We keep hearing from people with an ATV and a small piece of land: food plots, firebreaks, big gardens. They want to break up soil without owning a tractor. I'd like us to build a towed disc harrow for them, about 1,000 a year. It hitches to a standard 50 mm ball (ISO 1103), and on these machines the ball sits anywhere from 300 to 450 mm off the ground. The frame should run level on any of them.

It should work a strip at least 700 mm wide and cut at least 75 mm deep, at up to 8 km/h. Overall it can't be wider than 1.1 m, or it won't follow the ATV through a gate. Keep it under 120 kg, because people push it round a shed. They will strap another 50 kg on top when the ground is hard. Reckon on 1,500 N of pull at the ball and up to 600 N of weight on it. Between fields it gets towed over rough tracks, so the discs need 100 mm of air under them. One person should be able to raise and lower it by hand with no more than 50 N, ballast on, and it has to stay where it's put when it bounces. No power or hydraulics from the ATV. It will live outdoors, in mud and rain, and nobody will look after it much.

We're a steel fabrication shop with two welders, so keep the welding simple enough for jigs. Special tools are fine for pieces that repeat a lot or that can't sensibly be made otherwise, but I want very few of them.

The designer's answer:

**What has to be carried**

I expect about 104 kg of harrow. With ballast, the lift carries (104 + 50) × 9.81 = 1,511 N, say 1,500. The hitch sees 1,500 N of pull and 600 N of nose load, which I count together. I also allow for someone leaning 300 N on the lifting handle.

**1. Two opposed gangs, one behind the other**

A single gang pushes itself sideways and drags the ATV off line. Four half gangs in an X balance, but need four axles and eight bearings. Two full gangs need two and four. The front one throws soil right and the rear one throws it back.

Each is skewed 8°. At 75 mm depth a disc meets the surface over 291 mm, so it sweeps 291 × sin 8° = 41 mm sideways.

**2. Five discs a gang, 358 mm across**

With a 190 mm pitch and the gangs offset sideways, the outermost furrow bottoms lie 801 mm apart. Four discs a gang would give about 610 mm, under the 700 asked for.

The bearing hangers reach 65 mm below the axle. At 75 mm depth they clear the soil by 179 − 75 − 65 = 39 mm; with a 280 mm disc they would already touch it. The discs are 3 mm hardened C45, dished, with nine notches to catch stalks.

**3. One nut clamps each gang**

Discs have square holes on a 25 mm square S355 axle. Tube spacers and the bearings' inner rings fill the gaps, and an M24 lock nut squeezes the stack against a welded end plate. The nut has 5 mm of take-up before its washer meets the square shoulder. If the far end disc takes the whole pull at its rim, 142 mm outside the bearing, the axle sees 1,500 × 142 / 2,604 mm³ = 82 MPa.

Folded 6 mm hangers carry the bearings and clamp under the frame with U-bolts, so the beams need no bolt holes.

**4. Wheels between the gangs**

Wheels outside the gangs would make the harrow at least 1,149 mm wide. Between them, it stays at 913 mm. The 305 mm tyres clear the discs by about 33 mm, front and rear.

The frame is 50 × 50 × 3 mm S355 tube. Two rails hold a skewed front beam, and an outrigger continues its line to reach the left hanger. The rear beam crosses the rail ends, skewed the other way.

**5. A screw lifts it**

Lifting 1,500 N through 215 mm takes 323 J. At 50 N that is 6.5 m of hand travel, too much for one pull of a lever. A Tr 20 × 4 screw does it in 54 turns. With greased threads at a friction of 0.15, the torque is 1,500 × 9 mm × 0.23 = 3.1 N m, or 23 N at a 134 mm crank radius. The 4° lead angle locks itself. The stroke is 90 mm into the soil and 125 mm above it.

The wheels hang on two square posts in 180 mm sleeves with 2 mm of play before coating. A 300 mm swinging arm would move the tyres 20 mm fore and aft and use up most of their 33 mm.

The crank rests level on a steel sleeve, so the grip's foot passes about 15 mm above the posts at full depth. For work it swings over and hangs beside the jack.

**6. A hinged drawbar and a turnbuckle**

A row of pin holes would level the frame only in steps. A turnbuckle with left and right threads levels it continuously, between 332 and 365 mm long. Spring pins across the eyes stop it before dead centre.

Its lever about the hinge is short, 39.5 mm at the long end. There the ball lies 160 mm below the hinge and 712 mm ahead, so the link carries (1,500 × 160 + 600 × 712) / 39.5 = 16.9 kN. In 3 mm tube the worst piece would be the drawbar's 396 mm crossbar, loaded at its middle by 15.0 kN forwards and 9.5 kN down: (15.0 + 9.5) × 396 / 4 / 7.9 cm³ = 307 MPa, against a yield of 355. A bouncing drawbar wants about 1.5 against yield, not 355 / 307 = 1.16, or it could give way on a track. So the crossbar has a 5 mm wall, which gives 2,426 N m / 10.8 cm³ = 225 MPa. That decides the steel grade.

**How the pieces are made**

- Frame, drawbar and carrier: sawn tube and angle with plain mitres, welded in jigs, powder coated. Closed tubes get a 4 mm vent. Pivot holes are reamed in line after welding.
- Lugs, arms, hangers, saddle: laser cut, folded where needed, with inside radii of at least one thickness.
- Discs: 10,000 a year pay for press tools. Blank, dish, harden, grind the bevel, and paint with the clamped seat masked.
- Axles, screw, nut, hub, barrel: sawn or turned from bar or thick tube.
- Spacers: sawn tube, faced square.
- Crank and U-bolts: bent rod. Cross handle: straight rod with upset ends. All are zinc plated.
- Grip: moulded in PP, the one plastic part with its own tool.
- Bought: coupler, wheels, flanged bearings, thrust bearing, turnbuckle eyes, tube caps, fasteners.

**Order of assembly**

1. Weld and coat the frame, drawbar, carrier, axles and jack tubes.
2. Hinge the drawbar to the rails and bolt on the coupler.
3. Build the jack round its screw and bolt it to the frame.
4. Slide the posts up into their sleeves and bolt the jack's foot.
5. Bolt bearings to hangers, stack each gang, and clamp it under its beam.
6. Screw the eyes into the barrel, drive in the stop pins, and fit the turnbuckle.
7. Fit the wheels, then the tube caps.

**Check against the brief**

- Working width 700 mm: met, 801 mm at the furrow bottoms.
- Depth 75 mm: the travel allows 90 mm. Whether about 100 N a disc gets there in hard soil is to be tested.
- Overall width 1.1 m: met, 913 mm.
- Mass 120 kg: met, 104 kg.
- 50 mm ball: met by the bought coupler.
- Level at 300 to 450 mm: met with the discs on or in the ground, where the ball lies from 130 mm below the hinge to 110 above, and the link reaches from 160 below to 219 above. Missed fully raised, where it needs a ball of 395 mm or more. Before release the turnbuckle and its lugs must be laid out anew so that the ball can sit 430 + 125 − 300 = 255 mm below the hinge, with the link still within 16.9 kN.
- Ground clearance 100 mm: missed at worst. It is 125 mm with the frame level. Fully raised on a 300 mm ball the front discs clear by about 90 mm, and by 51 mm if the link is left as set for 75 mm of depth. With that reach, resetting the link after each lift gives 125 mm.
- Hand force 50 N: met by calculation at the crank, about 23 N plus friction in the bearing and the posts' sleeves. With the whole load on one wheel the sleeves drag by 2 × 0.2 × 1,500 × 368 / 180 = 1,230 N, which makes it 42 N. Missed at the link, which is reset with each lift: with 600 N on the ball it carries 600 × 712 / 39.5 = 10.8 kN, so dry threads at a friction of 0.2 take 50 N m, or 368 N at the handle, and it wants grease, or the frame jacked up first. Before release it must get a stout pull-out bar, but five times the handle's 136 mm still takes 368 / 5 = 74 N. So the new turnbuckle also needs a longer lever about the hinge, and the bar has to be worked out with it for 50 N, swing clear of the frame and stow on it, still to be tried with ballast on.
- Stays set: the screw locks itself; bouncing on tracks is to be tested.
- Hitch loads and ballast: by calculation the crossbar has 355 / 225 = 1.58 against yield, and ballast on one rail gives at most 500 × 1,000 / 7.9 cm³ = 63 MPa, even if the rail were held at one end only. Weld fatigue and the 3 mm front beam, which takes the link's push too, aren't shown yet and must be worked out with the new link. A load test still comes first.
- 8 km/h, mud and rain: to be tested. The gang bearings are sealed and the jack and posts drain.
- Simple welding, few special tools: plain mitres in jigs, press tools for the discs and the dished gang plates, dies for the upset rod ends, and one mould. Whether two welders manage 1,000 a year has to be worked out.
- No power or hydraulics: met, jack and link are turned by hand.

Weak spots: until it is laid out anew, the turnbuckle adjusts by only 33 mm. The others stay open. Play in the hinge and link adds up to an estimated 26 mm at the coupler, which the longer lever must cut. The rear furrows run 40 to 49 mm beside the front ones, leaving up to 147 mm between furrow bottoms, so a fine bed takes a second pass, across the first. Either the gangs must be offset further, or the buyer must agree to two passes, which I have yet to ask.

The model doesn't have the two changes due before release yet: it still has the old turnbuckle and lugs, and it lacks the pull-out bar.

design.py (build123d, millimetres) builds the pieces and their assembly, and ends with product, the parts list, where each made piece names the folder of its shop programs. Part 1 of 2:

FILE: design.py
"""Offset disc harrow for an ATV. x runs rearward from the rails' front ends, y to the right, z up."""
from math import cos, radians, sin, sqrt, tan

from build123d import *


STEEL, S355, C45 = "mild steel S235", "structural steel S355", "steel C45"

# Frame
TUBE, CORNER = 50, 5
WALL, VENT_D, VENT_X, DRAIN_X = 3, 4, 40, 10  # tubes that are welded shut have a vent underneath, and the posts a drain behind
THIN, PLATE, THICK = 4, 6, 8
FRAME_Z, RAIL_Y, SKEW = 430, 235, 8
FRONT_X, CROSS_X, REAR_X = 160, 535, 996
OUTRIGGER_L, REAR_LEFT, REAR_RIGHT = 88, 284, 345
SPINE_W, SPINE_H = 40, 60
LUG_W, LUG_CUT, FRAME_LUG_H, BAR_LUG_H = 50, 10, 150, 110
SLEEVE, SLEEVE_L, GUSSET_W = 60, 180, 255
BRACKET_W, BRACKET_H, BRACKET_CUT = 142, 178, 38
CAP_T = 4
PLUG, PLUG_WALL, PLUG_L, FIN, FIN_T, FIN_DEPTHS = 39, 2, 16, TUBE - 2 * WALL, 1, (5, 10, 15)
HOLE_5, HOLE_6, HOLE_12, HOLE_16, EDGE, LEAD_IN = 5.5, 6.5, 13, 16.2, 1, 2
TOP, INSIDE = FRAME_Z + TUBE / 2, RAIL_Y - TUBE / 2
COS, TAN = cos(radians(SKEW)), tan(radians(SKEW))

# Fasteners: across flats and heights of head, nut and lock nut; bore, outside and thickness of washers
HEX = {5: (8, 3.5, 4.7, 6.2), 6: (10, 4, 5.2, 7), 12: (18, 7.5, 10.8, 14.4),
       16: (24, 10, 14.8, 19.6), 18: (27, 11.5, 15, 18), 24: (36, 15, 21.5, 28.7)}
SMALL_12, WASHER_12, WASHER_16, WASHER_20 = (13, 20, 2), (13, 24, 2.5), (17, 30, 3), (21, 37, 3)
BIG_12, BIG_16, BIG_24, THICK_12 = (13, 37, 3), (17, 50, 3), (25, 72, 5), (13, 30, 6)

# Drawbar and coupler
PIVOT_X, ARM_W, ARM_L, ARM_NOSE, ARM_CUT, ARM_ANGLE = 25, 72, 196, 35, 18, 47
BAR_ALONG, TONGUE_L, COUPLER_HOLES, SPARE_HOLE = 163, 478, (26, 106), 134
BAR_WALL, BAR_CORNER = 5, 10  # the crossbar takes the link's whole push at its middle; thicker tube has rounder corners
BALL, BALL_AHEAD = 50, 106  # ISO 1103 tow ball
CHANNEL_PLAY = 1  # in all, between the coupler's cheeks and the coated 50 mm tube
SHELL_T, SHELL_L, SHELL_DROP, FLARE, RIVETS, HANDLE_W = 3, 238, 22, 6, ((38, 7), (61, 3)), 24
BAR_X, BAR_Z = PIVOT_X - BAR_ALONG * cos(radians(ARM_ANGLE)), FRAME_Z - BAR_ALONG * sin(radians(ARM_ANGLE))
TONGUE_X = BAR_X - TUBE / 2 - TONGUE_L
PIN_THREAD = 24.5  # DIN 7990: the M16 bolts have a short thread, so that rails, arms and lugs bear on plain shank
PIN_PLAY = 0.3  # the two pivots' lock nuts are only run up snug, so that the drawbar swings
ARM_PLAY = 1  # each side, between the welded drawbar and the welded frame
ARM_Y = INSIDE - BIG_16[2] - ARM_PLAY - THICK

# Turnbuckle
LINK_M, LINK_PITCH, EYE_D, EYE_W, EYE_L, EYE_THREAD = 18, 2.5, 38, 22, 118, 78
FORK_PLAY = 1  # in all, between each eye's ball or spacers and its welded lugs; the lock nuts are only run up snug
SWIVEL_D, SWIVEL_W, COLLAR_D, EYE_SPACER_D = 29, SPINE_W - FORK_PLAY, 22, 28
STOP_PIN_D, STOP_PIN_L, STOP_PIN_Z = 4, 20, 111.5  # across each eye's tip: the link stops well short of dead centre
STOP_PIN_HOLE, STOP_PIN_LAND = 7, 0.8  # clear of the thread, and wide enough for a free pin however the threads are timed
BARREL_L, BARREL_D, BARREL_END_D, BARREL_MID, BARREL_TAPER = 206, 30, 25, 96, 16
BARREL_BORE, BARREL_THREAD, RECESS_D, RECESS_DEPTH = 15, 30, 21, 55  # the stop pins travel in a recess behind each thread
TOMMY_D, TOMMY_HOLE, TOMMY_L, TOMMY_HEAD, TOMMY_HEAD_H = 10, 10.5, 155, 12, 4
LOW_EYE = Vector(BAR_X - TUBE / 2 - LUG_W / 2, 0, BAR_Z - TUBE / 2 + BAR_LUG_H - LUG_W / 2)
HIGH_EYE = Vector(FRONT_X, 0, TOP + FRAME_LUG_H - LUG_W / 2)
LINK = HIGH_EYE - LOW_EYE
LONGEST = BARREL_L + 2 * (STOP_PIN_Z - STOP_PIN_D / 2 - BARREL_THREAD)
SHORTEST = BARREL_L + 2 * (EYE_L - RECESS_DEPTH)
STOP_PIN_ENTRY = BARREL_L / 2 - BARREL_THREAD - STOP_PIN_LAND - STOP_PIN_HOLE / 2

# Disc gangs
DISC_D, DISC_T, DISH_R, DISC_PITCH = 358, 3, 315, 190
DISC_FLAT = 30  # radius of the flat seat for the spacers
NOTCHES, NOTCH_D, NOTCH_DEPTH, BEVEL, EDGE_LAND = 9, 78, 31, 46, 0.5
AXLE, AXLE_R, SQUARE_HOLE, SQUARE_R, AXLE_PROUD, GANG_M, GANG_THREAD = 25, 0.5, 26, 1.5, 8, 24, 42
RELIEF_D, RELIEF_L = 20, 6
GANG_PLATE_D, GANG_PLATE_HOLE, SPACER_D, SHIM_BORE, SHIM_D, SHIM_T = 135, AXLE + 0.3, 42, 36, 70, THICK
FLANGE, FLANGE_T, BEARING_BOLTS, BEARING_D = 120, 6, 90, 86
BEARING_W, RING_D = 35, 50
HANGER_W, HANGER_LIP, HANGER_R, HANGER_TAIL, U_INSET = 130, 56, 8, 65, 34
ROD, U_SPAN, U_R, U_LEG, U_THREAD = 11, 64, 12, 80, 30
GANG_Z, FRONT_SHIFT, REAR_SHIFT, FRONT_TURN, REAR_TURN = DISC_D / 2, -74, 53, -4, 2
DISC_TURNS = (180, 270, 0, 180, 180), (90, 270, 0, 270, 0)
HANGER_DROP = FRAME_Z - TUBE / 2 - GANG_Z
SHORT_L, LONG_L = (DISC_PITCH - DISC_T - BEARING_W) / 2, DISC_PITCH - DISC_T
DISCS = [0, DISC_PITCH, 2 * DISC_PITCH, 3 * DISC_PITCH, 4 * DISC_PITCH + SHIM_T]
STACK = DISCS[-1] + DISC_T + PLATE
SQUARE_END = STACK + 3  # it centres the outer shim, and ends 5 short of the washer, so that the nut can take up the stack
NOTCH_RING = DISC_D / 2 - NOTCH_DEPTH + NOTCH_D / 2
EDGE_Z = DISH_R - sqrt((DISH_R - DISC_T) ** 2 - (DISC_D / 2 - DISC_FLAT) ** 2) - EDGE_LAND

# Wheel carrier
POST_L, POST_Y, STUB_D, STUB_OUT, STUB_PIN = 423, INSIDE - SLEEVE / 2, 20, 114, 13
ANGLE_L, ANGLE_T, STUB_L = 644, 6, 190
JACK_DRAIN_D = 10  # through the angle, under the jack's socket
TYRE_D, TYRE_W, TREAD, LUGS, RIM_SEAT, RIM_D, RIM_W = 305, 118, 5, 48, 152, 175, 90
SIDEWALL_RIB, SIDEWALL_RIBS = 1.5, [(98, 55), (124, 58)]
HUB_D, HUB_IN, HUB_OUT, VALVE_AT = 40, 42, 47, (52, 0, 12)
POST_X = CROSS_X + TUBE / 2 + SLEEVE / 2
STUB_X, STUB_Z = POST_X - TUBE / 2 + ANGLE_T + STUB_D / 2, TYRE_D / 2
ANGLE_Z = STUB_Z + STUB_D / 2 + ANGLE_T

# Jack
JACK_TOP, OUTER_D, OUTER_L, JACK_CAP_R, MOUNT_Z = 672, 54, 350, 3, 599
INNER_D, SOCKET_D, SOCKET_L, FOOT_GAP, FOOT_BOLT = 45, 38, 55, 8, 32
SADDLE_H, MOUNT_D, MOUNT_L, MOUNT_BOLT, JACK_STUB_D = 76, 57, 40, 19, 50
SCREW_D, SCREW_PITCH, CREST_PLAY, JOURNAL_D, NUT_L, NUT_LIP = 20, 4, 0.25, 12, 30, 5  # Tr 20 x 4 to ISO 2904, greased
SCREW_CREST = SCREW_D - 0.06  # within tolerance 4h, with room for the zinc
THRUST_D, THRUST_H, THRUST_BORE = 26, 9, 13  # bearing 51101
WHEELS_UP, WHEELS_DOWN, STOP_M, STOP_L, STOP_THREAD = 90, 125, 12, 23, 19.5
CRANK_HUB_D, CRANK_HUB_L, CROSS_BOLT_Z, CRANK_Z = 21, 52, 11, 37
CRANK_HUB_BORE, HUB_PLAY = 22, 1
STOP_SLEEVE_D, STOP_SLEEVE_L, SEAT_DEPTH = 12, 18, 2.5  # the cross bolt clamps the sleeve in a flat seat of the hub
CRANK_OUT, CRANK_ARM, CRANK_SPINDLE, CRANK_R = 22, 121.5, 84, 13
CRANK_LEG, KNEE = 26.5, 65  # the knee lies on the stop sleeve and holds the arm level, the hand above the posts: no droop
CRANK_TAIL, CRANK_HEAD, CRANK_HEAD_H, CRANK_THREAD, CRANK_FOLD, CRANK_TURN = 15, 13, 3, 20, 233.6, -15
GRIP_L, GRIP_D, GRIP_FOOT_D, GRIP_BELLY = 70, 32, 20, 50
GRIP_BORE, GRIP_SEAT, GRIP_CORE, GRIP_WALL, GRIP_PLAY = 12.2, 54, 11, 2.4, 0.3
SADDLE_X = POST_X - OUTER_D / 2 - THIN
MOUNT_GAP = SADDLE_X - (CROSS_X - TUBE / 2 + THIN)
SHOULDER_Z = JACK_TOP - PLATE - THRUST_H - 2 * THICK_12[2]
NUT_TOP, SCREW_L = SHOULDER_Z - WHEELS_UP, WHEELS_UP + NUT_L + WHEELS_DOWN
CRANK_HUB_Z = JACK_TOP + BIG_12[2] + HUB_PLAY
JOURNAL_L = CRANK_HUB_Z + CRANK_HUB_BORE - 1 - SHOULDER_Z
CROSS_HOLE = CRANK_HUB_Z + CROSS_BOLT_Z - SHOULDER_Z
JOURNAL, HUB_BORE_D, JACK_CAP_BORE = JOURNAL_D - 0.03, JOURNAL_D + 0.1, JOURNAL_D + 0.2  # fits
NUT_SPIGOT, CRANK_HOLE = INNER_D - 2 * WALL - 0.5, ROD + 0.3  # fits
SEAT_D, SEAT_Y = STOP_SLEEVE_D + 0.2, CRANK_HUB_D / 2 - SEAT_DEPTH
CRANK_KNEE = Vector(-CRANK_LEG * cos(radians(KNEE)), CRANK_OUT, -CRANK_LEG * sin(radians(KNEE)))
CRANK_ELBOW = CRANK_KNEE + (-CRANK_ARM, 0, 0)

UP, DOWN = (Align.CENTER, Align.CENTER, Align.MIN), (Align.CENTER, Align.CENTER, Align.MAX)


def square_tube(length, w=TUBE, h=TUBE, wall=WALL, mitres=(0, 0), holes=(), vent=None, corner=CORNER):
    """Along x from 0, with mitres seen from above, through holes as (x, axis, diameter), and the x of a vent."""
    with BuildPart() as tube:
        with BuildSketch(Plane.YZ.offset(-w)):
            RectangleRounded(w, h, corner)
            RectangleRounded(w - 2 * wall, h - 2 * wall, corner - wall, mode=Mode.SUBTRACT)
        extrude(amount=length + 2 * w)
        for x, mitre, keep in zip((0, length), mitres, (Keep.TOP, Keep.BOTTOM)):
            split(bisect_by=Plane((x, 0, 0), z_dir=(1, -tan(radians(mitre)), 0)), keep=keep)
        for x, axis, d in holes:
            with Locations(Plane((x, 0, 0), z_dir=axis.direction)):
                Hole(d / 2)
        if vent:
            with Locations((vent, 0, 0)):
                Cylinder(VENT_D / 2, h, align=DOWN, mode=Mode.SUBTRACT)
    return tube.part


def round_tube(d, wall, length, bolt_at=None):
    """Along z from 0, with a cross hole for an M12 bolt."""
    with BuildPart() as tube:
        Cylinder(d / 2, length, align=UP)
        Hole(d / 2 - wall)
        if bolt_at:
            with Locations(Plane.XZ.shift_origin((0, 0, bolt_at))):
                Hole(HOLE_12 / 2)
    return tube.part


def turned(*profile):
    """A profile of (radius, z) about the z axis."""
    with BuildPart() as piece:
        with BuildSketch(Plane.XZ):
            with BuildLine():
                Polyline(*profile, close=True)
            make_face()
        revolve(axis=Axis.Z)
    return piece.part


def eye_plate(w, length, nose, cut):
    """Thick plate with an M16 hole at the origin, nose from its chamfered end."""
    with BuildPart() as plate:
        with BuildSketch() as outline:
            with Locations((0, nose - length / 2)):
                Rectangle(w, length)
            chamfer(outline.vertices().group_by(Axis.Y)[-1], cut)
            Circle(HOLE_16 / 2, mode=Mode.SUBTRACT)
        extrude(amount=THICK)
    return plate.part


def channel(w, depth, h):
    """Folded thin plate: the web lies on z = 0, its flanges stand at +-x, and it runs h along y."""
    with BuildPart() as piece:
        with BuildSketch(Plane.XZ):
            with Locations((0, depth)):
                RectangleRounded(w, 2 * depth, 2 * THIN)
                RectangleRounded(w - 2 * THIN, 2 * (depth - THIN), THIN, mode=Mode.SUBTRACT)
        extrude(amount=-h)
        split(bisect_by=Plane.XY.offset(depth), keep=Keep.BOTTOM)
    return piece.part


def dish(d, t, hole, corner):
    """A bowl that opens to +z, with a flat middle and a square hole for the gang axle."""
    with BuildPart() as bowl:
        with BuildSketch(Plane.XZ):
            with Locations((DISC_FLAT, DISH_R)):
                Circle(DISH_R)
                Circle(DISH_R - t, mode=Mode.SUBTRACT)
            with Locations((DISC_FLAT, 0)):
                Rectangle(d / 2 - DISC_FLAT, d, align=Align.MIN, mode=Mode.INTERSECT)
                Rectangle(DISC_FLAT, t, align=(Align.MAX, Align.MIN))
        revolve(axis=Axis.Z)
        with BuildSketch():
            RectangleRounded(hole, hole, corner)
        extrude(amount=t, mode=Mode.SUBTRACT)
    return bowl.part


def rail(y):
    return square_tube(REAR_X - TUBE / 2 / COS + y * TAN, mitres=(0, SKEW), holes=[(PIVOT_X, Axis.Y, HOLE_16)])


def make_left_rail():
    return rail(-RAIL_Y)


def make_right_rail():
    return rail(RAIL_Y)


def make_front_beam():
    return square_tube(2 * INSIDE / COS, mitres=(SKEW, SKEW), vent=VENT_X)


def make_outrigger():
    return square_tube(OUTRIGGER_L, mitres=(0, SKEW))


def make_rear_beam():
    return square_tube(REAR_LEFT + REAR_RIGHT)


def make_crossmember():
    return square_tube(2 * INSIDE, vent=VENT_X)


def make_spine():
    return square_tube(CROSS_X - TUBE / 2 - FRONT_X + LUG_W / 2, SPINE_W, SPINE_H)


def make_frame_lug():
    return eye_plate(LUG_W, FRAME_LUG_H, LUG_W / 2, LUG_CUT)


def make_guide_sleeve():
    return square_tube(SLEEVE_L, SLEEVE, SLEEVE, THIN)


def make_gusset():
    foot, h = SLEEVE / 2 - CORNER, SLEEVE_L - TUBE
    with BuildPart() as gusset:
        with BuildSketch():
            Polygon((-GUSSET_W / 2, 0), (-foot, -h), (foot, -h), (GUSSET_W / 2, 0), align=None)
        extrude(amount=PLATE)
    return gusset.part


def make_jack_bracket():
    edge, shoulder = BRACKET_W / 2 - 2 * THIN, BRACKET_H - BRACKET_CUT
    with BuildPart() as bracket:
        add(channel(BRACKET_W, TUBE, BRACKET_H))
        with BuildSketch(Plane.YZ):
            Polygon((shoulder, 2 * THIN), (shoulder, TUBE), (shoulder - BRACKET_CUT, TUBE), align=None)
        extrude(amount=BRACKET_W, both=True, mode=Mode.SUBTRACT)
        with BuildSketch():
            Polygon((edge, shoulder), (BRACKET_W, shoulder), (BRACKET_W, BRACKET_H), (BRACKET_W / 2 - BRACKET_CUT, BRACKET_H), align=None)
            mirror(about=Plane.YZ)
        extrude(amount=TUBE, mode=Mode.SUBTRACT)
    return bracket.part


def make_jack_stub():
    return round_tube(JACK_STUB_D, THIN, MOUNT_GAP - 2, MOUNT_GAP - MOUNT_BOLT)


def make_tube_cap():
    with BuildPart() as cap:
        with BuildSketch():
            RectangleRounded(TUBE, TUBE, CORNER)
        extrude(amount=CAP_T, taper=2)
        fillet(cap.edges().group_by(Axis.Z)[-1], CAP_T / 2)
        with BuildSketch():
            RectangleRounded(PLUG, PLUG, PLUG_WALL)
        extrude(amount=-PLUG_L)
        with BuildSketch(*(Plane.XY.offset(-depth) for depth in FIN_DEPTHS)):
            RectangleRounded(FIN, FIN, CORNER - (TUBE - FIN) / 2)
        extrude(amount=FIN_T)
        with BuildSketch(Plane.XY.offset(-PLUG_L)):
            RectangleRounded(PLUG - 2 * PLUG_WALL, PLUG - 2 * PLUG_WALL, PLUG_WALL)
        extrude(amount=PLUG_L + CAP_T - WALL, taper=1, mode=Mode.SUBTRACT)
        fillet(cap.faces().filter_by(Plane.XY).sort_by(Axis.Z)[-2].edges(), PLUG_WALL / 2)
    return cap.part


def make_tongue():
    return square_tube(TONGUE_L, holes=[(x, Axis.Z, HOLE_12) for x in (*COUPLER_HOLES, SPARE_HOLE)])


def make_crossbar():
    return square_tube(2 * ARM_Y, wall=BAR_WALL, vent=VENT_X, corner=BAR_CORNER)


def make_drawbar_arm():
    return eye_plate(ARM_W, ARM_L + ARM_NOSE, ARM_NOSE, ARM_CUT)


def make_drawbar_lug():
    return eye_plate(LUG_W, BAR_LUG_H, LUG_W / 2, LUG_CUT)


def coupler_form(r, channel_w):
    """The ball cup about the origin, blending into a channel."""
    with BuildPart() as form:
        for x, w, corner in (0, 2 * r, r - 0.5), (32, channel_w, r - BALL / 2 + SHELL_T):
            with BuildSketch(Plane.YZ.offset(x)) as section:
                with Locations((0, -SHELL_DROP)):
                    Rectangle(w, r + SHELL_DROP, align=(Align.CENTER, Align.MIN))
                fillet(section.vertices().group_by(Axis.Y)[-1], corner)
        loft()
        cup, *_, back = form.faces().sort_by(Axis.X)
        extrude(back, SHELL_L - back.center().X)
        revolve(cup.split(Plane.XZ), Axis.Z, -180)
    return form.part


def make_coupler_shell():
    r = BALL / 2 + SHELL_T
    with BuildPart() as shell:
        add(coupler_form(r, 2 * r))
        for z, h, taper in (-SHELL_DROP, SHELL_T, 0), (SHELL_T - SHELL_DROP, FLARE, 48):
            with BuildSketch(Plane.XY.offset(z)):
                SlotCenterPoint((SHELL_L / 2, 0), (0, 0), 2 * (r + FLARE))
            extrude(amount=h, taper=taper)
        split(bisect_by=Plane.YZ.offset(SHELL_L), keep=Keep.BOTTOM)
        add(coupler_form(BALL / 2, TUBE + CHANNEL_PLAY), mode=Mode.SUBTRACT)
        with BuildSketch(Plane.XY.offset(BALL / 2 - 1)):
            with Locations((74, 0)):
                RectangleRounded(48, 38, 3)
            with Locations((44, 0)):
                Rectangle(20, 11)
            with Locations([(BALL_AHEAD + x, 0) for x in COUPLER_HOLES]):
                Circle(HOLE_12 / 2)
        extrude(amount=2 * SHELL_T, mode=Mode.SUBTRACT)
        with BuildSketch(Plane.XZ):
            with Locations(Vector(RIVETS[1]) + (13, 0)):
                SlotOverall(34, 12)
        extrude(amount=r, both=True, mode=Mode.SUBTRACT)
        with Locations([Plane.XZ.shift_origin((x, 0, z)) for x, z in RIVETS]):
            Cylinder(4, 2 * r)
            with Locations((0, 0, r + 1), (0, 0, -r - 1)):
                Cylinder(7, 4)
    return shell.part


def make_coupler_handle():
    with BuildPart() as handle:
        with BuildSketch(Plane.XZ):
            with BuildLine():
                Spline((54, 29), (53, 50), (50, 72), (58, 93), (80, 100))
                FilletPolyline((80, 100), (192, 89), (189, 60), radius=9)
                Spline((189, 60), (181, 63), (173, 72), (154, 69), (132, 68), (102, 73), (85, 67), (86, 48), (92, 29))
                Line((92, 29), (54, 29))
            make_face()
        extrude(amount=HANDLE_W / 2, both=True)
        fillet([e for e in handle.edges() if abs(e.center().Y) > 1 and e.center().Z > 30], 3)
        with Locations(Plane.XZ.location):
            with Locations((55, 62), (57, 84)):
                Hole(3)
            with Locations((79, 37)):
                Cylinder(6, HANDLE_W + 6)
        with BuildSketch(Plane.XZ):
            Polygon((26, -16), (42, -16), (48, 7), (78, 7), (78, 34), (60, 52), (47, 52), (49, 32), (30, 12), align=None)
            with Locations(RIVETS[0]):
                Circle(4.1, mode=Mode.SUBTRACT)
        extrude(amount=5, both=True)
    return handle.part


def make_eye():
    r = LINK_M / 2
    with BuildPart() as eye:
        add(turned((0, 0), (r, 0), (r, EYE_L - EDGE), (r - EDGE, EYE_L), (0, EYE_L)))
        Sphere(EYE_D / 2, rotation=(90, 0, 0))
        Box(EYE_D + 1, EYE_W, 2 * EYE_L, mode=Mode.INTERSECT)
        Sphere(SWIVEL_D / 2 + 0.05, rotation=(90, 0, 0), mode=Mode.SUBTRACT)
        with Locations(Plane.XZ):
            Hole(COLLAR_D / 2 + 1)
        with Locations(Plane.YZ.shift_origin((0, 0, STOP_PIN_Z))):
            Hole(STOP_PIN_D / 2)
    return eye.part


def make_swivel():
    with BuildPart() as swivel:
        Sphere(SWIVEL_D / 2)
        Cylinder(COLLAR_D / 2, SWIVEL_W)
        Hole(HOLE_16 / 2)
    return swivel.part


def make_eye_spacer():
    return make_washer(WASHER_16[0], EYE_SPACER_D, (TUBE - FORK_PLAY - SWIVEL_W) / 2)


def make_stop_pin():
    return round_tube(STOP_PIN_D, STOP_PIN_D / 5, STOP_PIN_L)


def make_barrel():
    end, mid = BARREL_L / 2, BARREL_MID / 2
    deep, floor = end - BARREL_THREAD, end - RECESS_DEPTH
    with BuildPart() as barrel:
        add(turned((BARREL_BORE / 2, 0), (BARREL_D / 2, 0), (BARREL_D / 2, mid), (BARREL_END_D / 2, mid + BARREL_TAPER),
                   (BARREL_END_D / 2, end), (LINK_M / 2, end), (LINK_M / 2, deep), (RECESS_D / 2, deep), (RECESS_D / 2, floor), (BARREL_BORE / 2, floor)))
        with Locations(Plane.YZ.shift_origin((0, 0, STOP_PIN_ENTRY))):
            Cylinder(STOP_PIN_HOLE / 2, BARREL_D, align=UP, mode=Mode.SUBTRACT)
        mirror(about=Plane.XY)
        with Locations(Plane.YZ):
            Hole(TOMMY_HOLE / 2)
    return barrel.part


def make_cross_handle():
    with BuildPart() as handle:
        Cylinder(TOMMY_D / 2, TOMMY_L, align=UP)
        with Locations((0, 0, 0), (0, 0, TOMMY_L - TOMMY_HEAD_H)):
            Cylinder(TOMMY_HEAD / 2, TOMMY_HEAD_H, align=UP)
    return handle.part

def make_disc():
    r, slope = DISC_D / 2, tan(radians(BEVEL))
    with BuildPart() as disc:
        add(dish(DISC_D, DISC_T, SQUARE_HOLE, SQUARE_R))
        with PolarLocations(NOTCH_RING, NOTCHES, start_angle=180 / NOTCHES):
            Hole(NOTCH_D / 2)
        add(turned((r + 5, EDGE_Z + 5 * slope), (r + 5, 0), (r - EDGE_Z / slope, 0)), mode=Mode.SUBTRACT)
    return disc.part


def make_gang_plate():
    return dish(GANG_PLATE_D, PLATE, GANG_PLATE_HOLE, AXLE_R)


def make_gang_axle():
    r, neck, tip = GANG_M / 2, SQUARE_END + RELIEF_L, SQUARE_END + GANG_THREAD
    with BuildPart() as axle:
        with BuildSketch(Plane.XY.offset(-PLATE - AXLE_PROUD)):
            RectangleRounded(AXLE, AXLE, AXLE_R)
        extrude(amount=PLATE + AXLE_PROUD + SQUARE_END)
        add(turned((0, SQUARE_END), (RELIEF_D / 2, SQUARE_END), (RELIEF_D / 2, neck), (r, neck), (r, tip - LEAD_IN), (r - LEAD_IN, tip), (0, tip)))
    return axle.part


def make_short_spacer():
    return round_tube(SPACER_D, WALL, SHORT_L)

def make_long_spacer():
    return round_tube(SPACER_D, WALL, LONG_L)


def make_shim():
    return make_washer(SHIM_BORE, SHIM_D, SHIM_T)


def make_hanger():
    """The axle is the z axis, the outer face is z = 0, and the lip at +y points to +z."""
    with BuildPart() as hanger:
        with BuildSketch(Plane.YZ) as side:
            Polygon((-HANGER_TAIL, 0), (HANGER_DROP, 0), (HANGER_DROP, HANGER_LIP), (HANGER_DROP - PLATE, HANGER_LIP),
                    (HANGER_DROP - PLATE, PLATE), (-HANGER_TAIL, PLATE), align=None)
            fillet(side.vertices().sort_by_distance((HANGER_DROP, 0))[0], HANGER_R + PLATE)
            fillet(side.vertices().sort_by_distance((HANGER_DROP - PLATE, PLATE))[0], HANGER_R)
        extrude(amount=HANGER_W / 2, both=True)
        Hole(BEARING_D / 2 + 1)
        with GridLocations(BEARING_BOLTS, BEARING_BOLTS, 2, 2):
            Hole(HOLE_12 / 2)
        with Locations(Plane.XZ.shift_origin((0, 0, U_INSET))), GridLocations(U_SPAN, 0, 2, 1):
            Hole(HOLE_12 / 2)
    return hanger.part


def make_u_bolt():
    """The legs hang from z = 0, the middle of its back."""
    x = U_SPAN / 2
    with BuildPart() as bolt:
        with BuildLine(Plane.XZ) as path:
            FilletPolyline((-x, -U_LEG), (-x, 0), (x, 0), (x, -U_LEG), radius=U_R)
        with BuildSketch(Plane((-x, 0, -U_LEG))):
            Circle(ROD / 2)
        sweep(path=path.line)
        with Locations((-x, 0, -U_LEG), (x, 0, -U_LEG)):
            Cylinder(12 / 2, U_THREAD, align=UP)
    return bolt.part


def make_bearing_housing():
    with BuildPart() as housing:
        Cylinder(BEARING_D / 2, BEARING_W - PLATE)
        fillet(housing.edges().filter_by(GeomType.CIRCLE), PLATE)
        with BuildSketch():
            RectangleRounded(FLANGE, FLANGE, (FLANGE - BEARING_BOLTS) / 2)
            with GridLocations(BEARING_BOLTS, BEARING_BOLTS, 2, 2):
                Rectangle(HOLE_12, HOLE_12, mode=Mode.SUBTRACT)
        extrude(amount=FLANGE_T / 2, both=True)
        Hole(RING_D / 2 + 0.05)
    return housing.part


def make_bearing_ring():
    with BuildPart() as ring:
        with BuildSketch():
            Circle(RING_D / 2)
            Rectangle(AXLE + 0.4, AXLE + 0.4, mode=Mode.SUBTRACT)
        extrude(amount=BEARING_W / 2, both=True)
    return ring.part


def make_carrier_angle():
    with BuildPart() as angle:
        with BuildSketch(Plane.YZ):
            Rectangle(TUBE, ANGLE_T, align=Align.MIN)
            Rectangle(ANGLE_T, TUBE, align=Align.MIN)
        extrude(amount=ANGLE_L / 2, both=True)
        with Locations((0, TUBE / 2)):
            Hole(JACK_DRAIN_D / 2)
    return angle.part


def make_post():
    return square_tube(POST_L, vent=DRAIN_X)


def make_stub_axle():
    with BuildPart() as stub:
        Cylinder(STUB_D / 2, STUB_L, align=DOWN)
        chamfer(stub.edges().group_by(Axis.Z)[-1], EDGE)
        with Locations(Plane.XZ.shift_origin((0, 0, -STUB_PIN))):
            Hole(HOLE_5 / 2)
    return stub.part


def make_jack_socket():
    return round_tube(SOCKET_D, WALL, SOCKET_L, FOOT_BOLT)


def make_tyre():
    r, w, bead, row = TYRE_D / 2 - TREAD, TYRE_W / 2, RIM_D / 2 + 1, 26
    with BuildPart() as blocks:
        for z, drop, turn in (0, 0, 0), (row, 2, 180 / LUGS), (-row, 2, 180 / LUGS):
            with BuildSketch(Rot(Z=turn) * Plane((r - drop - TREAD, 0, z), (0, 1, 0), (1, 0, z / r)).location):
                Polygon((-9, -11), (5, -11), (5, -6), (9, 0), (5, 6), (5, 11), (-9, 11), (-9, 6), (-5, 0), (-9, -6), align=None)
            extrude(amount=2 * TREAD)
        with BuildSketch(Plane.XZ):
            Polygon((r - 16, 40), (r + 1, 40), (r - 2, w - 4), (r - 7, w), (r - 16, w), align=None)
            mirror(about=Plane.XZ)
        extrude(amount=6, both=True)
    with BuildPart() as tyre:
        with BuildSketch(Plane.XZ):
            with BuildLine():
                Polyline((bead, w - 8), (bead, RIM_W / 2), (RIM_SEAT / 2, RIM_W / 2), (RIM_SEAT / 2, 0), (r, 0),
                         (r, row / 2), (r - 4, 39), (r - 9, w - 7), (r - 18, w - 2))
                ThreePointArc((r - 18, w - 2), (r - 35, w), (bead, w - 8))
            make_face()
            with Locations(SIDEWALL_RIBS):
                Circle(SIDEWALL_RIB)
            mirror(about=Plane.XZ)
        revolve(axis=Axis.Z)
        with PolarLocations(0, LUGS):
            add(blocks.part)
    return tyre.part


def make_rim():
    seat, lip, w, web = RIM_SEAT / 2, RIM_D / 2, RIM_W / 2, VALVE_AT[2]
    with BuildPart() as rim:
        with BuildSketch(Plane.XZ):
            with BuildLine():
                Polyline((lip, w + 6), (lip, w), (seat, w), (seat, 0), (0, 0), (0, web))
                FilletPolyline((0, web), (seat - 12, web), (seat - 9, w - 12), (seat - 2, w - 8), (seat + 1, w + 6), (lip, w + 6), radius=4)
            make_face()
            mirror(about=Plane.XZ)
        revolve(axis=Axis.Z)
        with Locations((0, 0, -HUB_IN)):
            Cylinder(HUB_D / 2, HUB_IN + HUB_OUT, align=UP)
        Hole(STUB_D / 2 + 0.15)
    return rim.part


def make_valve():
    return turned((0, 0), (7, 0), (7, 4), (4, 14), (4, 22), (5, 22), (5, 32), (0, 32))


def make_outer_tube():
    return round_tube(OUTER_D, THIN, OUTER_L)


def make_jack_cap():
    with BuildPart() as cap:
        Cylinder(OUTER_D / 2, PLATE, align=UP)
        fillet(cap.edges().group_by(Axis.Z)[-1], JACK_CAP_R)
        Hole(JACK_CAP_BORE / 2)
    return cap.part


def make_saddle():
    return channel(OUTER_D + 2 * THIN, OUTER_D / 2 + 2 * THIN, SADDLE_H)


def make_mount_sleeve():
    return round_tube(MOUNT_D, WALL, MOUNT_L, MOUNT_BOLT)


def make_inner_tube():
    return round_tube(INNER_D, WALL, NUT_TOP - NUT_LIP - ANGLE_Z - FOOT_GAP, FOOT_BOLT - FOOT_GAP)


def make_jack_nut():
    lip, spigot = INNER_D / 2 - 2, NUT_SPIGOT / 2  # the weld lies in the step round the lip
    return turned((SCREW_D / 2, 0), (lip, 0), (lip, -NUT_LIP), (spigot, -NUT_LIP), (spigot, -NUT_L), (SCREW_D / 2, -NUT_L))


def make_lead_screw():
    """Journal above z = 0, trapezoidal thread below it, and a threaded tail for the travel stop."""
    r, j, s, tip = SCREW_CREST / 2, JOURNAL / 2, STOP_M / 2, -SCREW_L - STOP_L
    with BuildPart() as screw:
        add(turned((0, JOURNAL_L), (j - EDGE, JOURNAL_L), (j, JOURNAL_L - EDGE), (j, 0), (r, 0), (r, LEAD_IN - SCREW_L),
                   (r - LEAD_IN, -SCREW_L), (s, -SCREW_L), (s, tip + EDGE), (s - EDGE, tip), (0, tip)))
        with Locations(Plane.XZ.shift_origin((0, 0, CROSS_HOLE))):
            Hole(HOLE_6 / 2)
    return screw.part


def make_crank_hub():
    with BuildPart() as hub:
        Cylinder(CRANK_HUB_D / 2, CRANK_HUB_L, align=UP)
        chamfer(hub.edges().group_by(Axis.Z)[-1], EDGE)
        Cylinder(HUB_BORE_D / 2, CRANK_HUB_BORE, align=UP, mode=Mode.SUBTRACT)
        for z, d in (CROSS_BOLT_Z, HOLE_6), (CRANK_Z, CRANK_HOLE):
            with Locations(Plane.XZ.shift_origin((0, 0, z))):
                Hole(d / 2)
        with BuildSketch(Plane.XZ.shift_origin((0, 0, CROSS_BOLT_Z)).offset(-SEAT_Y)):
            Circle(SEAT_D / 2)
        extrude(amount=-SEAT_DEPTH, mode=Mode.SUBTRACT)
    return hub.part


def make_stop_sleeve():
    return make_washer(HOLE_6, STOP_SLEEVE_D, STOP_SLEEVE_L)


def make_crank():
    """It swings about the y axis; the arm points to -x and the spindle up."""
    tip = CRANK_ELBOW + (0, 0, CRANK_SPINDLE)
    with BuildPart() as crank:
        with BuildLine() as path:
            FilletPolyline((0, -CRANK_TAIL, 0), (0, CRANK_OUT, 0), CRANK_KNEE, CRANK_ELBOW, tip, radius=CRANK_R)
        with BuildSketch(Plane.XZ.offset(CRANK_TAIL)):
            Circle(ROD / 2)
        sweep(path=path.line)
        with BuildSketch(Plane.XZ.offset(CRANK_TAIL)):
            Circle(CRANK_HEAD / 2)
        extrude(amount=-CRANK_HEAD_H)
        with Locations(tip):
            Cylinder(12 / 2, CRANK_THREAD, align=DOWN)
    return crank.part


def grip_hollow():
    """The bore, the nut's recess, and a ring that is cored out round the sleeve."""
    b, r = GRIP_BORE / 2, GRIP_D / 2 - GRIP_WALL
    return turned((0, 0), (b, 0), (b + 0.5, GRIP_SEAT), (b + 2, GRIP_SEAT), (b + 2.4, GRIP_CORE), (b + 3.7, GRIP_CORE),
                  (r - 0.5, GRIP_BELLY), (r, GRIP_L), (0, GRIP_L))


def make_grip():
    r = GRIP_D / 2
    with BuildPart() as grip:
        with BuildSketch(Plane.XZ):
            with BuildLine():
                Polyline((r - 0.5, GRIP_BELLY), (r, GRIP_L), (0, GRIP_L), (0, 0), (GRIP_FOOT_D / 2, 0))
                TangentArc((r - 0.5, GRIP_BELLY), (GRIP_FOOT_D / 2, 0), tangent=(-0.5, GRIP_BELLY - GRIP_L))
            make_face()
        revolve(axis=Axis.Z)
        add(grip_hollow(), mode=Mode.SUBTRACT)
    return grip.part


def hexagon(d, h):
    r = HEX[d][0] / 2
    with BuildPart() as prism:
        with BuildSketch():
            RegularPolygon(r, 6, major_radius=False)
        extrude(amount=h)
        add(turned((0, 0), (r, 0), (1.2 * r, 0.16 * r), (1.2 * r, h - 0.16 * r), (r, h), (0, h)), mode=Mode.INTERSECT)
    return prism.part


def make_bolt(d, length):
    with BuildPart() as bolt:
        add(hexagon(d, HEX[d][1]))
        Cylinder(d / 2, length, align=DOWN)
        chamfer(bolt.edges().group_by(Axis.Z)[0], 0.6)
    return bolt.part


def make_nut(d, lock=True):
    flats, _, h, tall = HEX[d]
    with BuildPart() as nut:
        add(hexagon(d, h))
        if lock:
            with Locations((0, 0, h)):
                Cone(0.47 * flats, 0.4 * flats, tall - h, align=UP)
        Hole(d / 2)
    return nut.part


def make_carriage_bolt():
    with BuildPart() as bolt:
        Cylinder(26 / 2, 6.5, align=UP)
        fillet(bolt.edges().group_by(Axis.Z)[-1], 6)
        Box(12.5, 12.5, 4, align=DOWN)
        Cylinder(12 / 2, 30, align=DOWN)
    return bolt.part


def make_washer(bore, d, t):
    return round_tube(d, (d - bore) / 2, t)


def along(at, z_dir, x_dir=(1, 0, 0)):
    return Plane(at, x_dir, z_dir).location


def outward(x, y, z):
    """Left and right, with z pointing away from the middle."""
    return [along((x, s * y, z), (0, s, 0), (-s, 0, 0)) for s in (-1, 1)]


def steps(places, *heights):
    return [place * Pos(Z=h) for place in places for h in heights]


def under(places, depth):
    """Upside down, so far along -z: where nuts go."""
    return [place * Location((0, 0, -depth), (0, 180, 0)) for place in places]


def put(piece, places):
    return [place * piece for place in places]


if __name__ == "__main__":
    AHEAD, BACK, LEFT, RIGHT, ABOVE, BELOW = (-1, 0, 0), (1, 0, 0), (0, -1, 0), (0, 1, 0), (0, 0, 1), (0, 0, -1)
    front = Location((FRONT_X, 0, FRAME_Z), (0, 0, 90 + SKEW))
    rear = Location((REAR_X, 0, FRAME_Z), (0, 0, 90 - SKEW))
    outrigger = front * Pos(-(INSIDE + TUBE) / COS - OUTRIGGER_L)
    rails = [Pos(0, y, FRAME_Z) for y in (-RAIL_Y, RAIL_Y)]
    posts = [Location((POST_X, y, ANGLE_Z), (0, -90, 0)) for y in (-POST_Y, POST_Y)]
    caps = [end * Rot(Y=-90) for end in (*rails, outrigger, rear * Pos(-REAR_LEFT))]
    caps += [end * Rot(Y=90) for end in (rear * Pos(REAR_RIGHT), *(post * Pos(POST_L) for post in posts))]

    pivots = outward(PIVOT_X, INSIDE, FRAME_Z)
    arms = [along((PIVOT_X, y, FRAME_Z), LEFT) * Rot(Z=ARM_ANGLE - 90) for y in (-ARM_Y, ARM_Y + THICK)]
    low_lugs, high_lugs = outward(LOW_EYE.X, TUBE / 2, LOW_EYE.Z), outward(HIGH_EYE.X, SPINE_W / 2, HIGH_EYE.Z)
    low_pin, high_pin = steps(low_lugs, THICK), steps(high_lugs, THICK)
    pin_tips = [low_pin[1], high_pin[1]]
    coupler = Pos(TONGUE_X - BALL_AHEAD, 0, BAR_Z)
    coupler_bolts = [Pos(TONGUE_X + x, 0, BAR_Z + TUBE / 2 + SHELL_T) for x in COUPLER_HOLES]
    across = LINK.normalized().rotate(Axis.Y, 90)
    barrel = along(LOW_EYE + LINK / 2, LINK, across)
    eyes = [along(HIGH_EYE, -LINK, across), along(LOW_EYE, LINK, across)]

    gangs = [beam * along((shift - way * (DISCS[2] + DISC_T / 2), 0, GANG_Z - FRAME_Z), (way, 0, 0), (0, way, 0))
             for beam, shift, way in ((front, FRONT_SHIFT, 1), (rear, REAR_SHIFT, -1))]
    axles = [gang * Rot(Z=turn) for gang, turn in zip(gangs, (FRONT_TURN, REAR_TURN))]
    discs = [axle * Location((0, 0, z), (0, 0, turn)) for axle, turns in zip(axles, DISC_TURNS) for z, turn in zip(DISCS, turns)]
    seats = [z + DISC_T + SHORT_L + BEARING_W / 2 for z in (DISCS[0], DISCS[3])]
    bearings = [gang * Location((0, 0, z), (0, flip, 0)) for gang in gangs for z, flip in zip(seats, (0, 180))]
    hangers = steps(bearings, -FLANGE_T / 2 - PLATE)
    bearing_bolts = [b * p for b in steps(bearings, FLANGE_T / 2) for p in GridLocations(BEARING_BOLTS, BEARING_BOLTS, 2, 2)]
    clamps = [hanger * Location((0, HANGER_DROP, U_INSET), (-90, 0, 0)) for hanger in hangers]
    u_legs = [clamp * p for clamp in clamps for p in GridLocations(U_SPAN, 0, 2, 1)]

    stubs = outward(STUB_X, ANGLE_L / 2, STUB_Z)
    wheels = steps(stubs, WASHER_20[2] + 0.5 + HUB_IN)
    stub_bolts = [stub * Location((0, STUB_D / 2, STUB_OUT - STUB_PIN), (-90, 0, 0)) for stub in stubs]

    jack = Pos(POST_X, 0, 0)
    # The jack's two bolts are cross pins in double shear: their lock nuts are only run up until they touch the tubes.
    mount_bolt = along((SADDLE_X - MOUNT_BOLT, -MOUNT_D / 2, MOUNT_Z), LEFT)
    foot_bolt = along((POST_X, -INNER_D / 2, ANGLE_Z + FOOT_BOLT), LEFT)
    screw = jack * Location((0, 0, SHOULDER_Z), (0, 0, CRANK_TURN))
    hub = screw * Pos(Z=CRANK_HUB_Z - SHOULDER_Z)
    cross_bolt = hub * along((0, -CRANK_HUB_D / 2, CROSS_BOLT_Z), LEFT)
    stop_sleeve = hub * along((0, SEAT_Y, CROSS_BOLT_Z), RIGHT)
    crank = hub * Pos(Z=CRANK_Z)
    grip = crank * Pos(CRANK_ELBOW + (0, 0, CRANK_R - 2 * GRIP_PLAY))
    eye, swivel, nut_12 = make_eye(), make_swivel(), make_nut(12)

    assembly = Compound(children=[
        rails[0] * make_left_rail(),  # Left rail-1
        rails[1] * make_right_rail(),  # Right rail-1
        front * Pos(-INSIDE / COS) * make_front_beam(),  # Front beam-1
        outrigger * make_outrigger(),  # Outrigger-1
        rear * Pos(-REAR_LEFT) * make_rear_beam(),  # Rear beam-1
        Location((CROSS_X, -INSIDE, FRAME_Z), (0, 0, 90)) * make_crossmember(),  # Crossmember-1
        Pos(FRONT_X - LUG_W / 2, 0, TOP + SPINE_H / 2) * make_spine(),  # Spine-1
        *put(make_frame_lug(), high_lugs),  # Frame lug
        *put(make_guide_sleeve(), [Location((POST_X, y, TOP), (0, 90, 0)) for y in (-POST_Y, POST_Y)]),  # Guide sleeve
        *put(make_gusset(), outward(POST_X, INSIDE, TOP - TUBE)),  # Gusset
        along((CROSS_X - TUBE / 2, 0, TOP), BACK, RIGHT) * make_jack_bracket(),  # Jack bracket-1
        along((CROSS_X - TUBE / 2 + THIN, 0, MOUNT_Z), BACK, ABOVE) * make_jack_stub(),  # Jack stub-1
        *put(make_tube_cap(), caps),  # Tube cap
        Pos(TONGUE_X, 0, BAR_Z) * make_tongue(),  # Tongue-1
        Location((BAR_X, -ARM_Y, BAR_Z), (0, 0, 90)) * make_crossbar(),  # Crossbar-1
        *put(make_drawbar_arm(), arms),  # Drawbar arm
        *put(make_drawbar_lug(), low_lugs),  # Drawbar lug
        *put(make_washer(*BIG_16), steps(pivots, TUBE, -BIG_16[2], ARM_Y - INSIDE - PIN_PLAY - BIG_16[2])),  # Pivot washer
        *put(make_bolt(16, 90), [*steps(pivots, TUBE + BIG_16[2]), low_pin[0]]),  # Bolt M16x90
        high_pin[0] * make_bolt(16, 80),  # Bolt M16x80-1
        *put(make_nut(16), under(pivots, INSIDE - ARM_Y + PIN_PLAY + BIG_16[2]) + steps(pin_tips, WASHER_16[2])),  # Lock nut M16
        *put(make_washer(*WASHER_16), pin_tips),  # Washer M16
        coupler * make_coupler_shell(),  # Coupler shell-1
        coupler * make_coupler_handle(),  # Coupler handle-1
        eyes[0] * eye,  # Right hand eye-1
        eyes[1] * eye,  # Left hand eye-1
        along(HIGH_EYE, RIGHT) * swivel,  # Right hand ball-1

        along(LOW_EYE, RIGHT) * swivel,  # Left hand ball-1
        *put(make_eye_spacer(), outward(LOW_EYE.X, SWIVEL_W / 2, LOW_EYE.Z)),  # Eye spacer
        *put(make_stop_pin(), [end * Location((-STOP_PIN_L / 2, 0, STOP_PIN_Z), (0, 90, 0)) for end in eyes]),  # Stop pin
        barrel * make_barrel(),  # Barrel-1
        barrel * Pos(Z=BARREL_L / 2) * make_nut(LINK_M, lock=False),  # Jam nut-1
        barrel * Location((-BARREL_D / 2 - TOMMY_HEAD_H, 0, 0), (0, 90, 0)) * make_cross_handle(),  # Cross handle-1
        *put(make_gang_axle(), axles),  # Gang axle
        *put(make_gang_plate(), steps(axles, -PLATE, STACK - PLATE)),  # Gang plate
        *put(make_disc(), discs),  # Disc

        *put(make_short_spacer(), steps(steps(axles, *seats), -BEARING_W / 2 - SHORT_L, BEARING_W / 2)),  # Short spacer
        *put(make_long_spacer(), steps(axles, DISCS[1] + DISC_T, DISCS[2] + DISC_T)),  # Long spacer
        *put(make_shim(), steps(axles, DISCS[-1] - SHIM_T, STACK)),  # Shim
        *put(make_washer(*BIG_24), steps(axles, STACK + SHIM_T)),  # Gang washer
        *put(make_nut(GANG_M), steps(axles, STACK + SHIM_T + BIG_24[2])),  # Lock nut M24
        *put(make_bearing_ring(), steps(axles, *seats)),  # Bearing ring
        *put(make_bearing_housing(), bearings),  # Bearing housing
        *put(make_hanger(), hangers),  # Hanger
        *put(make_carriage_bolt(), bearing_bolts),  # Carriage bolt
        *put(nut_12, under(bearing_bolts, FLANGE_T + PLATE)),  # Lock nut M12
        *put(make_u_bolt(), steps(clamps, TUBE + ROD / 2)),  # U bolt
        *put(nut_12, under(u_legs, PLATE)),  # Lock nut M12
        along((POST_X - TUBE / 2, 0, ANGLE_Z), BELOW, RIGHT) * make_carrier_angle(),  # Carrier angle-1
        *put(make_post(), posts),  # Post
        *put(make_stub_axle(), steps(stubs, STUB_OUT)),  # Stub axle
        jack * Pos(Z=ANGLE_Z) * make_jack_socket(),  # Jack socket-1
        *put(make_tyre(), wheels),  # Tyre
        *put(make_rim(), wheels),  # Rim
        *put(make_valve(), [wheel * Pos(VALVE_AT) for wheel in wheels]),  # Valve
        *put(make_washer(*WASHER_20), steps(stubs, 0, WASHER_20[2] + 1 + HUB_IN + HUB_OUT)),  # Washer M20
        *put(make_bolt(5, 30), stub_bolts),  # Bolt M5x30
        *put(make_nut(5), under(stub_bolts, STUB_D)),  # Lock nut M5
        jack * Pos(Z=JACK_TOP - PLATE - OUTER_L) * make_outer_tube(),  # Outer tube-1
        jack * Pos(Z=JACK_TOP - PLATE) * make_jack_cap(),  # Jack cap-1
        along((SADDLE_X, 0, MOUNT_Z - SADDLE_H / 2), BACK, RIGHT) * make_saddle(),  # Saddle-1
        along((SADDLE_X, 0, MOUNT_Z), AHEAD, ABOVE) * make_mount_sleeve(),  # Mount sleeve-1
        jack * Pos(Z=ANGLE_Z + FOOT_GAP) * make_inner_tube(),  # Inner tube-1
        jack * Pos(Z=NUT_TOP) * make_jack_nut(),  # Jack nut-1
        screw * make_lead_screw(),  # Lead screw-1
        *put(make_washer(*THICK_12), steps([screw], 0, THICK_12[2] + THRUST_H, -SCREW_L - THICK_12[2])),  # Thrust washer
        screw * Pos(Z=THICK_12[2]) * make_washer(JOURNAL_D, THRUST_D, THRUST_H / 2),  # Thrust bearing shaft ring-1
        screw * Pos(Z=THICK_12[2] + THRUST_H / 2) * make_washer(THRUST_BORE, THRUST_D, THRUST_H / 2),  # Thrust bearing housing ring-1
        jack * Pos(Z=JACK_TOP) * make_washer(*BIG_12),  # Hub washer-1
        hub * make_crank_hub(),  # Crank hub-1
        cross_bolt * make_bolt(6, 45),  # Bolt M6x45-1
        stop_sleeve * make_stop_sleeve(),  # Stop sleeve-1
        stop_sleeve * Pos(Z=STOP_SLEEVE_L) * make_nut(6),  # Lock nut M6-1
        crank * make_crank(),  # Crank-1
        grip * make_grip(),  # Grip-1
        *put(make_bolt(12, 75), [*coupler_bolts, mount_bolt]),  # Bolt M12x75
        foot_bolt * make_bolt(12, 60),  # Bolt M12x60-1
        *put(make_washer(*WASHER_12), under(coupler_bolts, SHELL_T + TUBE)),  # Washer M12
        *put(make_washer(*SMALL_12), steps([grip], -SMALL_12[2] - GRIP_PLAY, GRIP_SEAT + GRIP_PLAY)),  # Grip washer
        *put(nut_12, under(coupler_bolts, SHELL_T + TUBE + WASHER_12[2]) + under([mount_bolt], MOUNT_D) + under([foot_bolt], INNER_D)),  # Lock nut M12
        grip * Pos(Z=GRIP_SEAT + GRIP_PLAY + SMALL_12[2]) * nut_12,  # Lock nut M12-29
        under([screw], SCREW_L + THICK_12[2])[0] * nut_12,  # Lock nut M12-30
    ])

    def n(name, *numbers):
        return [f"{name}-{i}" for i in numbers or (1,)]

    def upto(count, *names):
        return [f"{name}-{i + 1}" for name in names for i in range(count)]

    def ones(*names):
        return upto(1, *names)

    def made(finish, material, *names, **more):
        return {name: {"folder": name.lower().replace(" ", "_"), "material": material, "finish": finish, **more} for name in names}

    def thread(male, d, pitch, z0, z1):
        return {"male": male, "d": d, "pitch": pitch, "from": [0, 0, z0], "to": [0, 0, z1]}

    def bought(what, finish="zinc steel", material="steel", **more):
        return {"bought": what, "finish": finish, "material": material, **more}

    def joint(name, kind, on, at, axis, **more):
        return {"name": name, "type": kind, "on": on, "moves": name, "at": at, "axis": axis, **more}

    def step(copies, way, travel=60):
        return {"put": [copies] if isinstance(copies, str) else copies, "from": way, "travel": travel}

    def group(name, first, *rest):
        return {"group": name, "steps": [{"put": [first] if isinstance(first, str) else first}, *rest]}

    def z_of(place):
        return place.z_axis.direction

    def gang_copies(g):
        """What turns with axle g, 0 in front and 1 behind, by kind."""
        counts = {"Gang axle": 1, "Gang plate": 2, "Disc": 5, "Short spacer": 4, "Long spacer": 2, "Bearing ring": 2, "Shim": 2, "Gang washer": 1, "Lock nut M24": 1}
        return [n(name, *range(g * count + 1, (g + 1) * count + 1)) for name, count in counts.items()]

    def hanger_group(i):
        inward, four = z_of(bearings[i - 1]), range(4 * i - 3, 4 * i + 1)
        return group(f"hanger {i}", n("Hanger", i), step(n("Bearing housing", i) + n("Bearing ring", i), inward),
                     step(n("Carriage bolt", *four), inward), step(n("Lock nut M12", *four), -inward))

    def gang_steps(g):
        (axle,), plate, disc, short, long, _, shim, (washer,), (nut,) = gang_copies(g)
        way, pair = z_of(gangs[g]), (2 * g + 1, 2 * g + 2)
        stack = [disc[0], short[0], f"@hanger {pair[0]}", short[1], disc[1], long[0], disc[2], long[1], disc[3],
                 short[2], f"@hanger {pair[1]}", short[3], shim[0], disc[4], plate[1], shim[1], washer, nut]
        return [*map(hanger_group, pair), group(f"gang {g + 1}", axle, step(plate[0], -way), *(step(c, way, 900) for c in stack)),
                step(f"@gang {g + 1}", BELOW, 300), step(n("U bolt", *pair), ABOVE, 100), step(n("Lock nut M12", *range(4 * g + 17, 4 * g + 21)), BELOW, 25)]

    def side_steps(s, out):
        return [step(n("Washer M20", 2 * s - 1), out, 130), step(n("Tyre", s) + n("Rim", s) + n("Valve", s), out, 200),
                step(n("Washer M20", 2 * s), out), step(n("Bolt M5x30", s), ABOVE, 35), step(n("Lock nut M5", s), BELOW, 15)]

    def pivot_steps(s, out):
        outer, middle, inner = n("Pivot washer", 3 * s - 2, 3 * s - 1, 3 * s)
        return [step(middle, ABOVE, 80), step(outer, out), step(n("Bolt M16x90", s), out, 100), step(inner, -Vector(out), 30), step(n("Lock nut M16", s), -Vector(out), 30)]

    BLACK, ZINC = "black paint", "zinc steel"
    COUPLER, WHEEL, BEARING = "ball coupler 50 mm, 750 kg, for 50 mm square tube", "pneumatic wheel 12 x 5.00-6, bushed 20 mm bore", "flanged disc harrow ball bearing, sealed, 25 mm square bore"
    TURNS = 360 / SCREW_PITCH
    LINK_OUT, LINK_IN = ((LINK.length - length) * 180 / LINK_PITCH for length in (LONGEST, SHORTEST))
    ROD_END = "forged top link end M18 {} hand, with swivel ball of 16 bore and stop pin hole"
    eye_thread = [thread(True, LINK_M, LINK_PITCH, EYE_L - EYE_THREAD, EYE_L)]
    welds = {  # MIG fillet welds; their beads are not drawn
        "Left rail-1": ones("Front beam", "Outrigger", "Crossmember", "Rear beam", "Guide sleeve", "Gusset"),
        "Right rail-1": ones("Front beam", "Crossmember", "Rear beam") + ["Guide sleeve-2", "Gusset-2"],
        "Crossmember-1": n("Guide sleeve", 1, 2) + n("Jack bracket"), "Guide sleeve-1": n("Gusset", 1), "Guide sleeve-2": n("Gusset", 2),
        "Front beam-1": n("Spine") + n("Frame lug", 1, 2), "Spine-1": n("Frame lug", 1, 2) + n("Jack bracket"), "Jack bracket-1": n("Jack stub"),
        "Crossbar-1": n("Tongue") + n("Drawbar arm", 1, 2), "Tongue-1": n("Drawbar lug", 1, 2),
        "Gang axle-1": n("Gang plate", 1), "Gang axle-2": n("Gang plate", 3),
        "Carrier angle-1": n("Post", 1, 2) + n("Stub axle", 1, 2) + n("Jack socket"),
        "Outer tube-1": ones("Jack cap", "Saddle"), "Saddle-1": n("Mount sleeve"), "Inner tube-1": n("Jack nut")}
    capped = ones("Left rail", "Right rail", "Outrigger", "Rear beam", "Rear beam") + n("Post", 1, 2)

    product = {
        "name": "ATV disc harrow",
        "yearly": 1000,
        "pieces": {
            **made(BLACK, S355, "Left rail", "Right rail", "Front beam", "Outrigger", "Rear beam", "Crossmember", "Spine", "Guide sleeve", "Jack bracket",
                   "Tongue", "Crossbar", "Gang axle", "Hanger", "Carrier angle", "Post", "Stub axle"),
            **made(BLACK, STEEL, "Frame lug", "Gusset", "Jack stub", "Drawbar arm", "Drawbar lug", "Gang plate", "Short spacer", "Long spacer",
                   "Jack socket", "Outer tube", "Jack cap", "Saddle", "Mount sleeve", "Inner tube"),
            **made(BLACK, C45, "Disc"),
            **made(ZINC, STEEL, "Crank hub", "Stop sleeve", "Shim", "Eye spacer"),
            **made(ZINC, S355, "U bolt"),
            **made(ZINC, S355, "Crank", "Cross handle", set=True),
            **made(ZINC, S355, "Barrel", threads=[thread(False, LINK_M, LINK_PITCH, s * BARREL_L / 2, s * (BARREL_L / 2 - BARREL_THREAD)) for s in (1, -1)]),
            **made(ZINC, C45, "Lead screw", threads=[thread(True, SCREW_D, SCREW_PITCH, 0, -SCREW_L),
                                                     thread(True, STOP_M, 1.75, STOP_THREAD - SCREW_L - STOP_L, -SCREW_L - STOP_L)]),
            **made(BLACK, STEEL, "Jack nut", threads=[thread(False, SCREW_D, SCREW_PITCH, 0, -NUT_L)]),
            **made("black plastic", "PP", "Grip"),
            "Tube cap": bought("ribbed insert for square tube 50 x 50, wall 2.5 to 4", "black plastic", "LDPE"),
            "Right hand eye": bought(ROD_END.format("right"), threads=eye_thread), "Right hand ball": bought(ROD_END.format("right")),
            "Left hand eye": bought(ROD_END.format("left"), threads=eye_thread), "Left hand ball": bought(ROD_END.format("left")),
            "Stop pin": bought("slotted spring pin ISO 8752 4x20", "blackened steel", "spring steel"),
            "Coupler shell": bought(COUPLER, grams=950), "Coupler handle": bought(COUPLER, grams=300),
            "Tyre": bought(WHEEL, "black rubber", "rubber", grams=1600), "Rim": bought(WHEEL, "white paint", grams=1100),
            "Valve": bought(WHEEL, "black rubber", "rubber", grams=8),
            "Bearing housing": bought(BEARING, grams=800), "Bearing ring": bought(BEARING, grams=300),
            **{f"Thrust bearing {ring} ring": bought("thrust ball bearing 51101", "steel", grams=10) for ring in ("shaft", "housing")},
            "Carriage bolt": bought("short-neck carriage bolt ISO 8678 M12x30, class 8.8", threads=[thread(True, 12, 1.75, -FLANGE_T, -30)]),
            "Jam nut": bought("hexagon nut DIN 934 M18", threads=[thread(False, LINK_M, LINK_PITCH, 0, HEX[LINK_M][2])]),
            "Pivot washer": bought("large washer ISO 7093 M16"), "Hub washer": bought("large washer ISO 7093 M12"),
            "Thrust washer": bought("thick washer DIN 7349 M12"),
            "Gang washer": bought("large washer ISO 7093 M24"), "Grip washer": bought("small washer ISO 7092 M12"),
            **{f"Bolt {size}": bought(f"ISO4017 {size}") for size in ("M5x30", "M6x45", "M12x60", "M12x75")},  # class 8.8, bright zinc plated
            **{f"Bolt M16x{length}": bought(f"short-thread hexagon head bolt DIN 7990 M16x{length}, class 8.8", threads=[thread(True, 16, 2, PIN_THREAD - length, -length)]) for length in (80, 90)},
            **{f"Lock nut M{d}": {"bought": f"ISO10511 M{d}"} for d in (5, 6, 12, 16, 24)},
            **{f"Washer M{d}": {"bought": f"ISO7089 M{d}"} for d in (12, 16, 20)},
        },
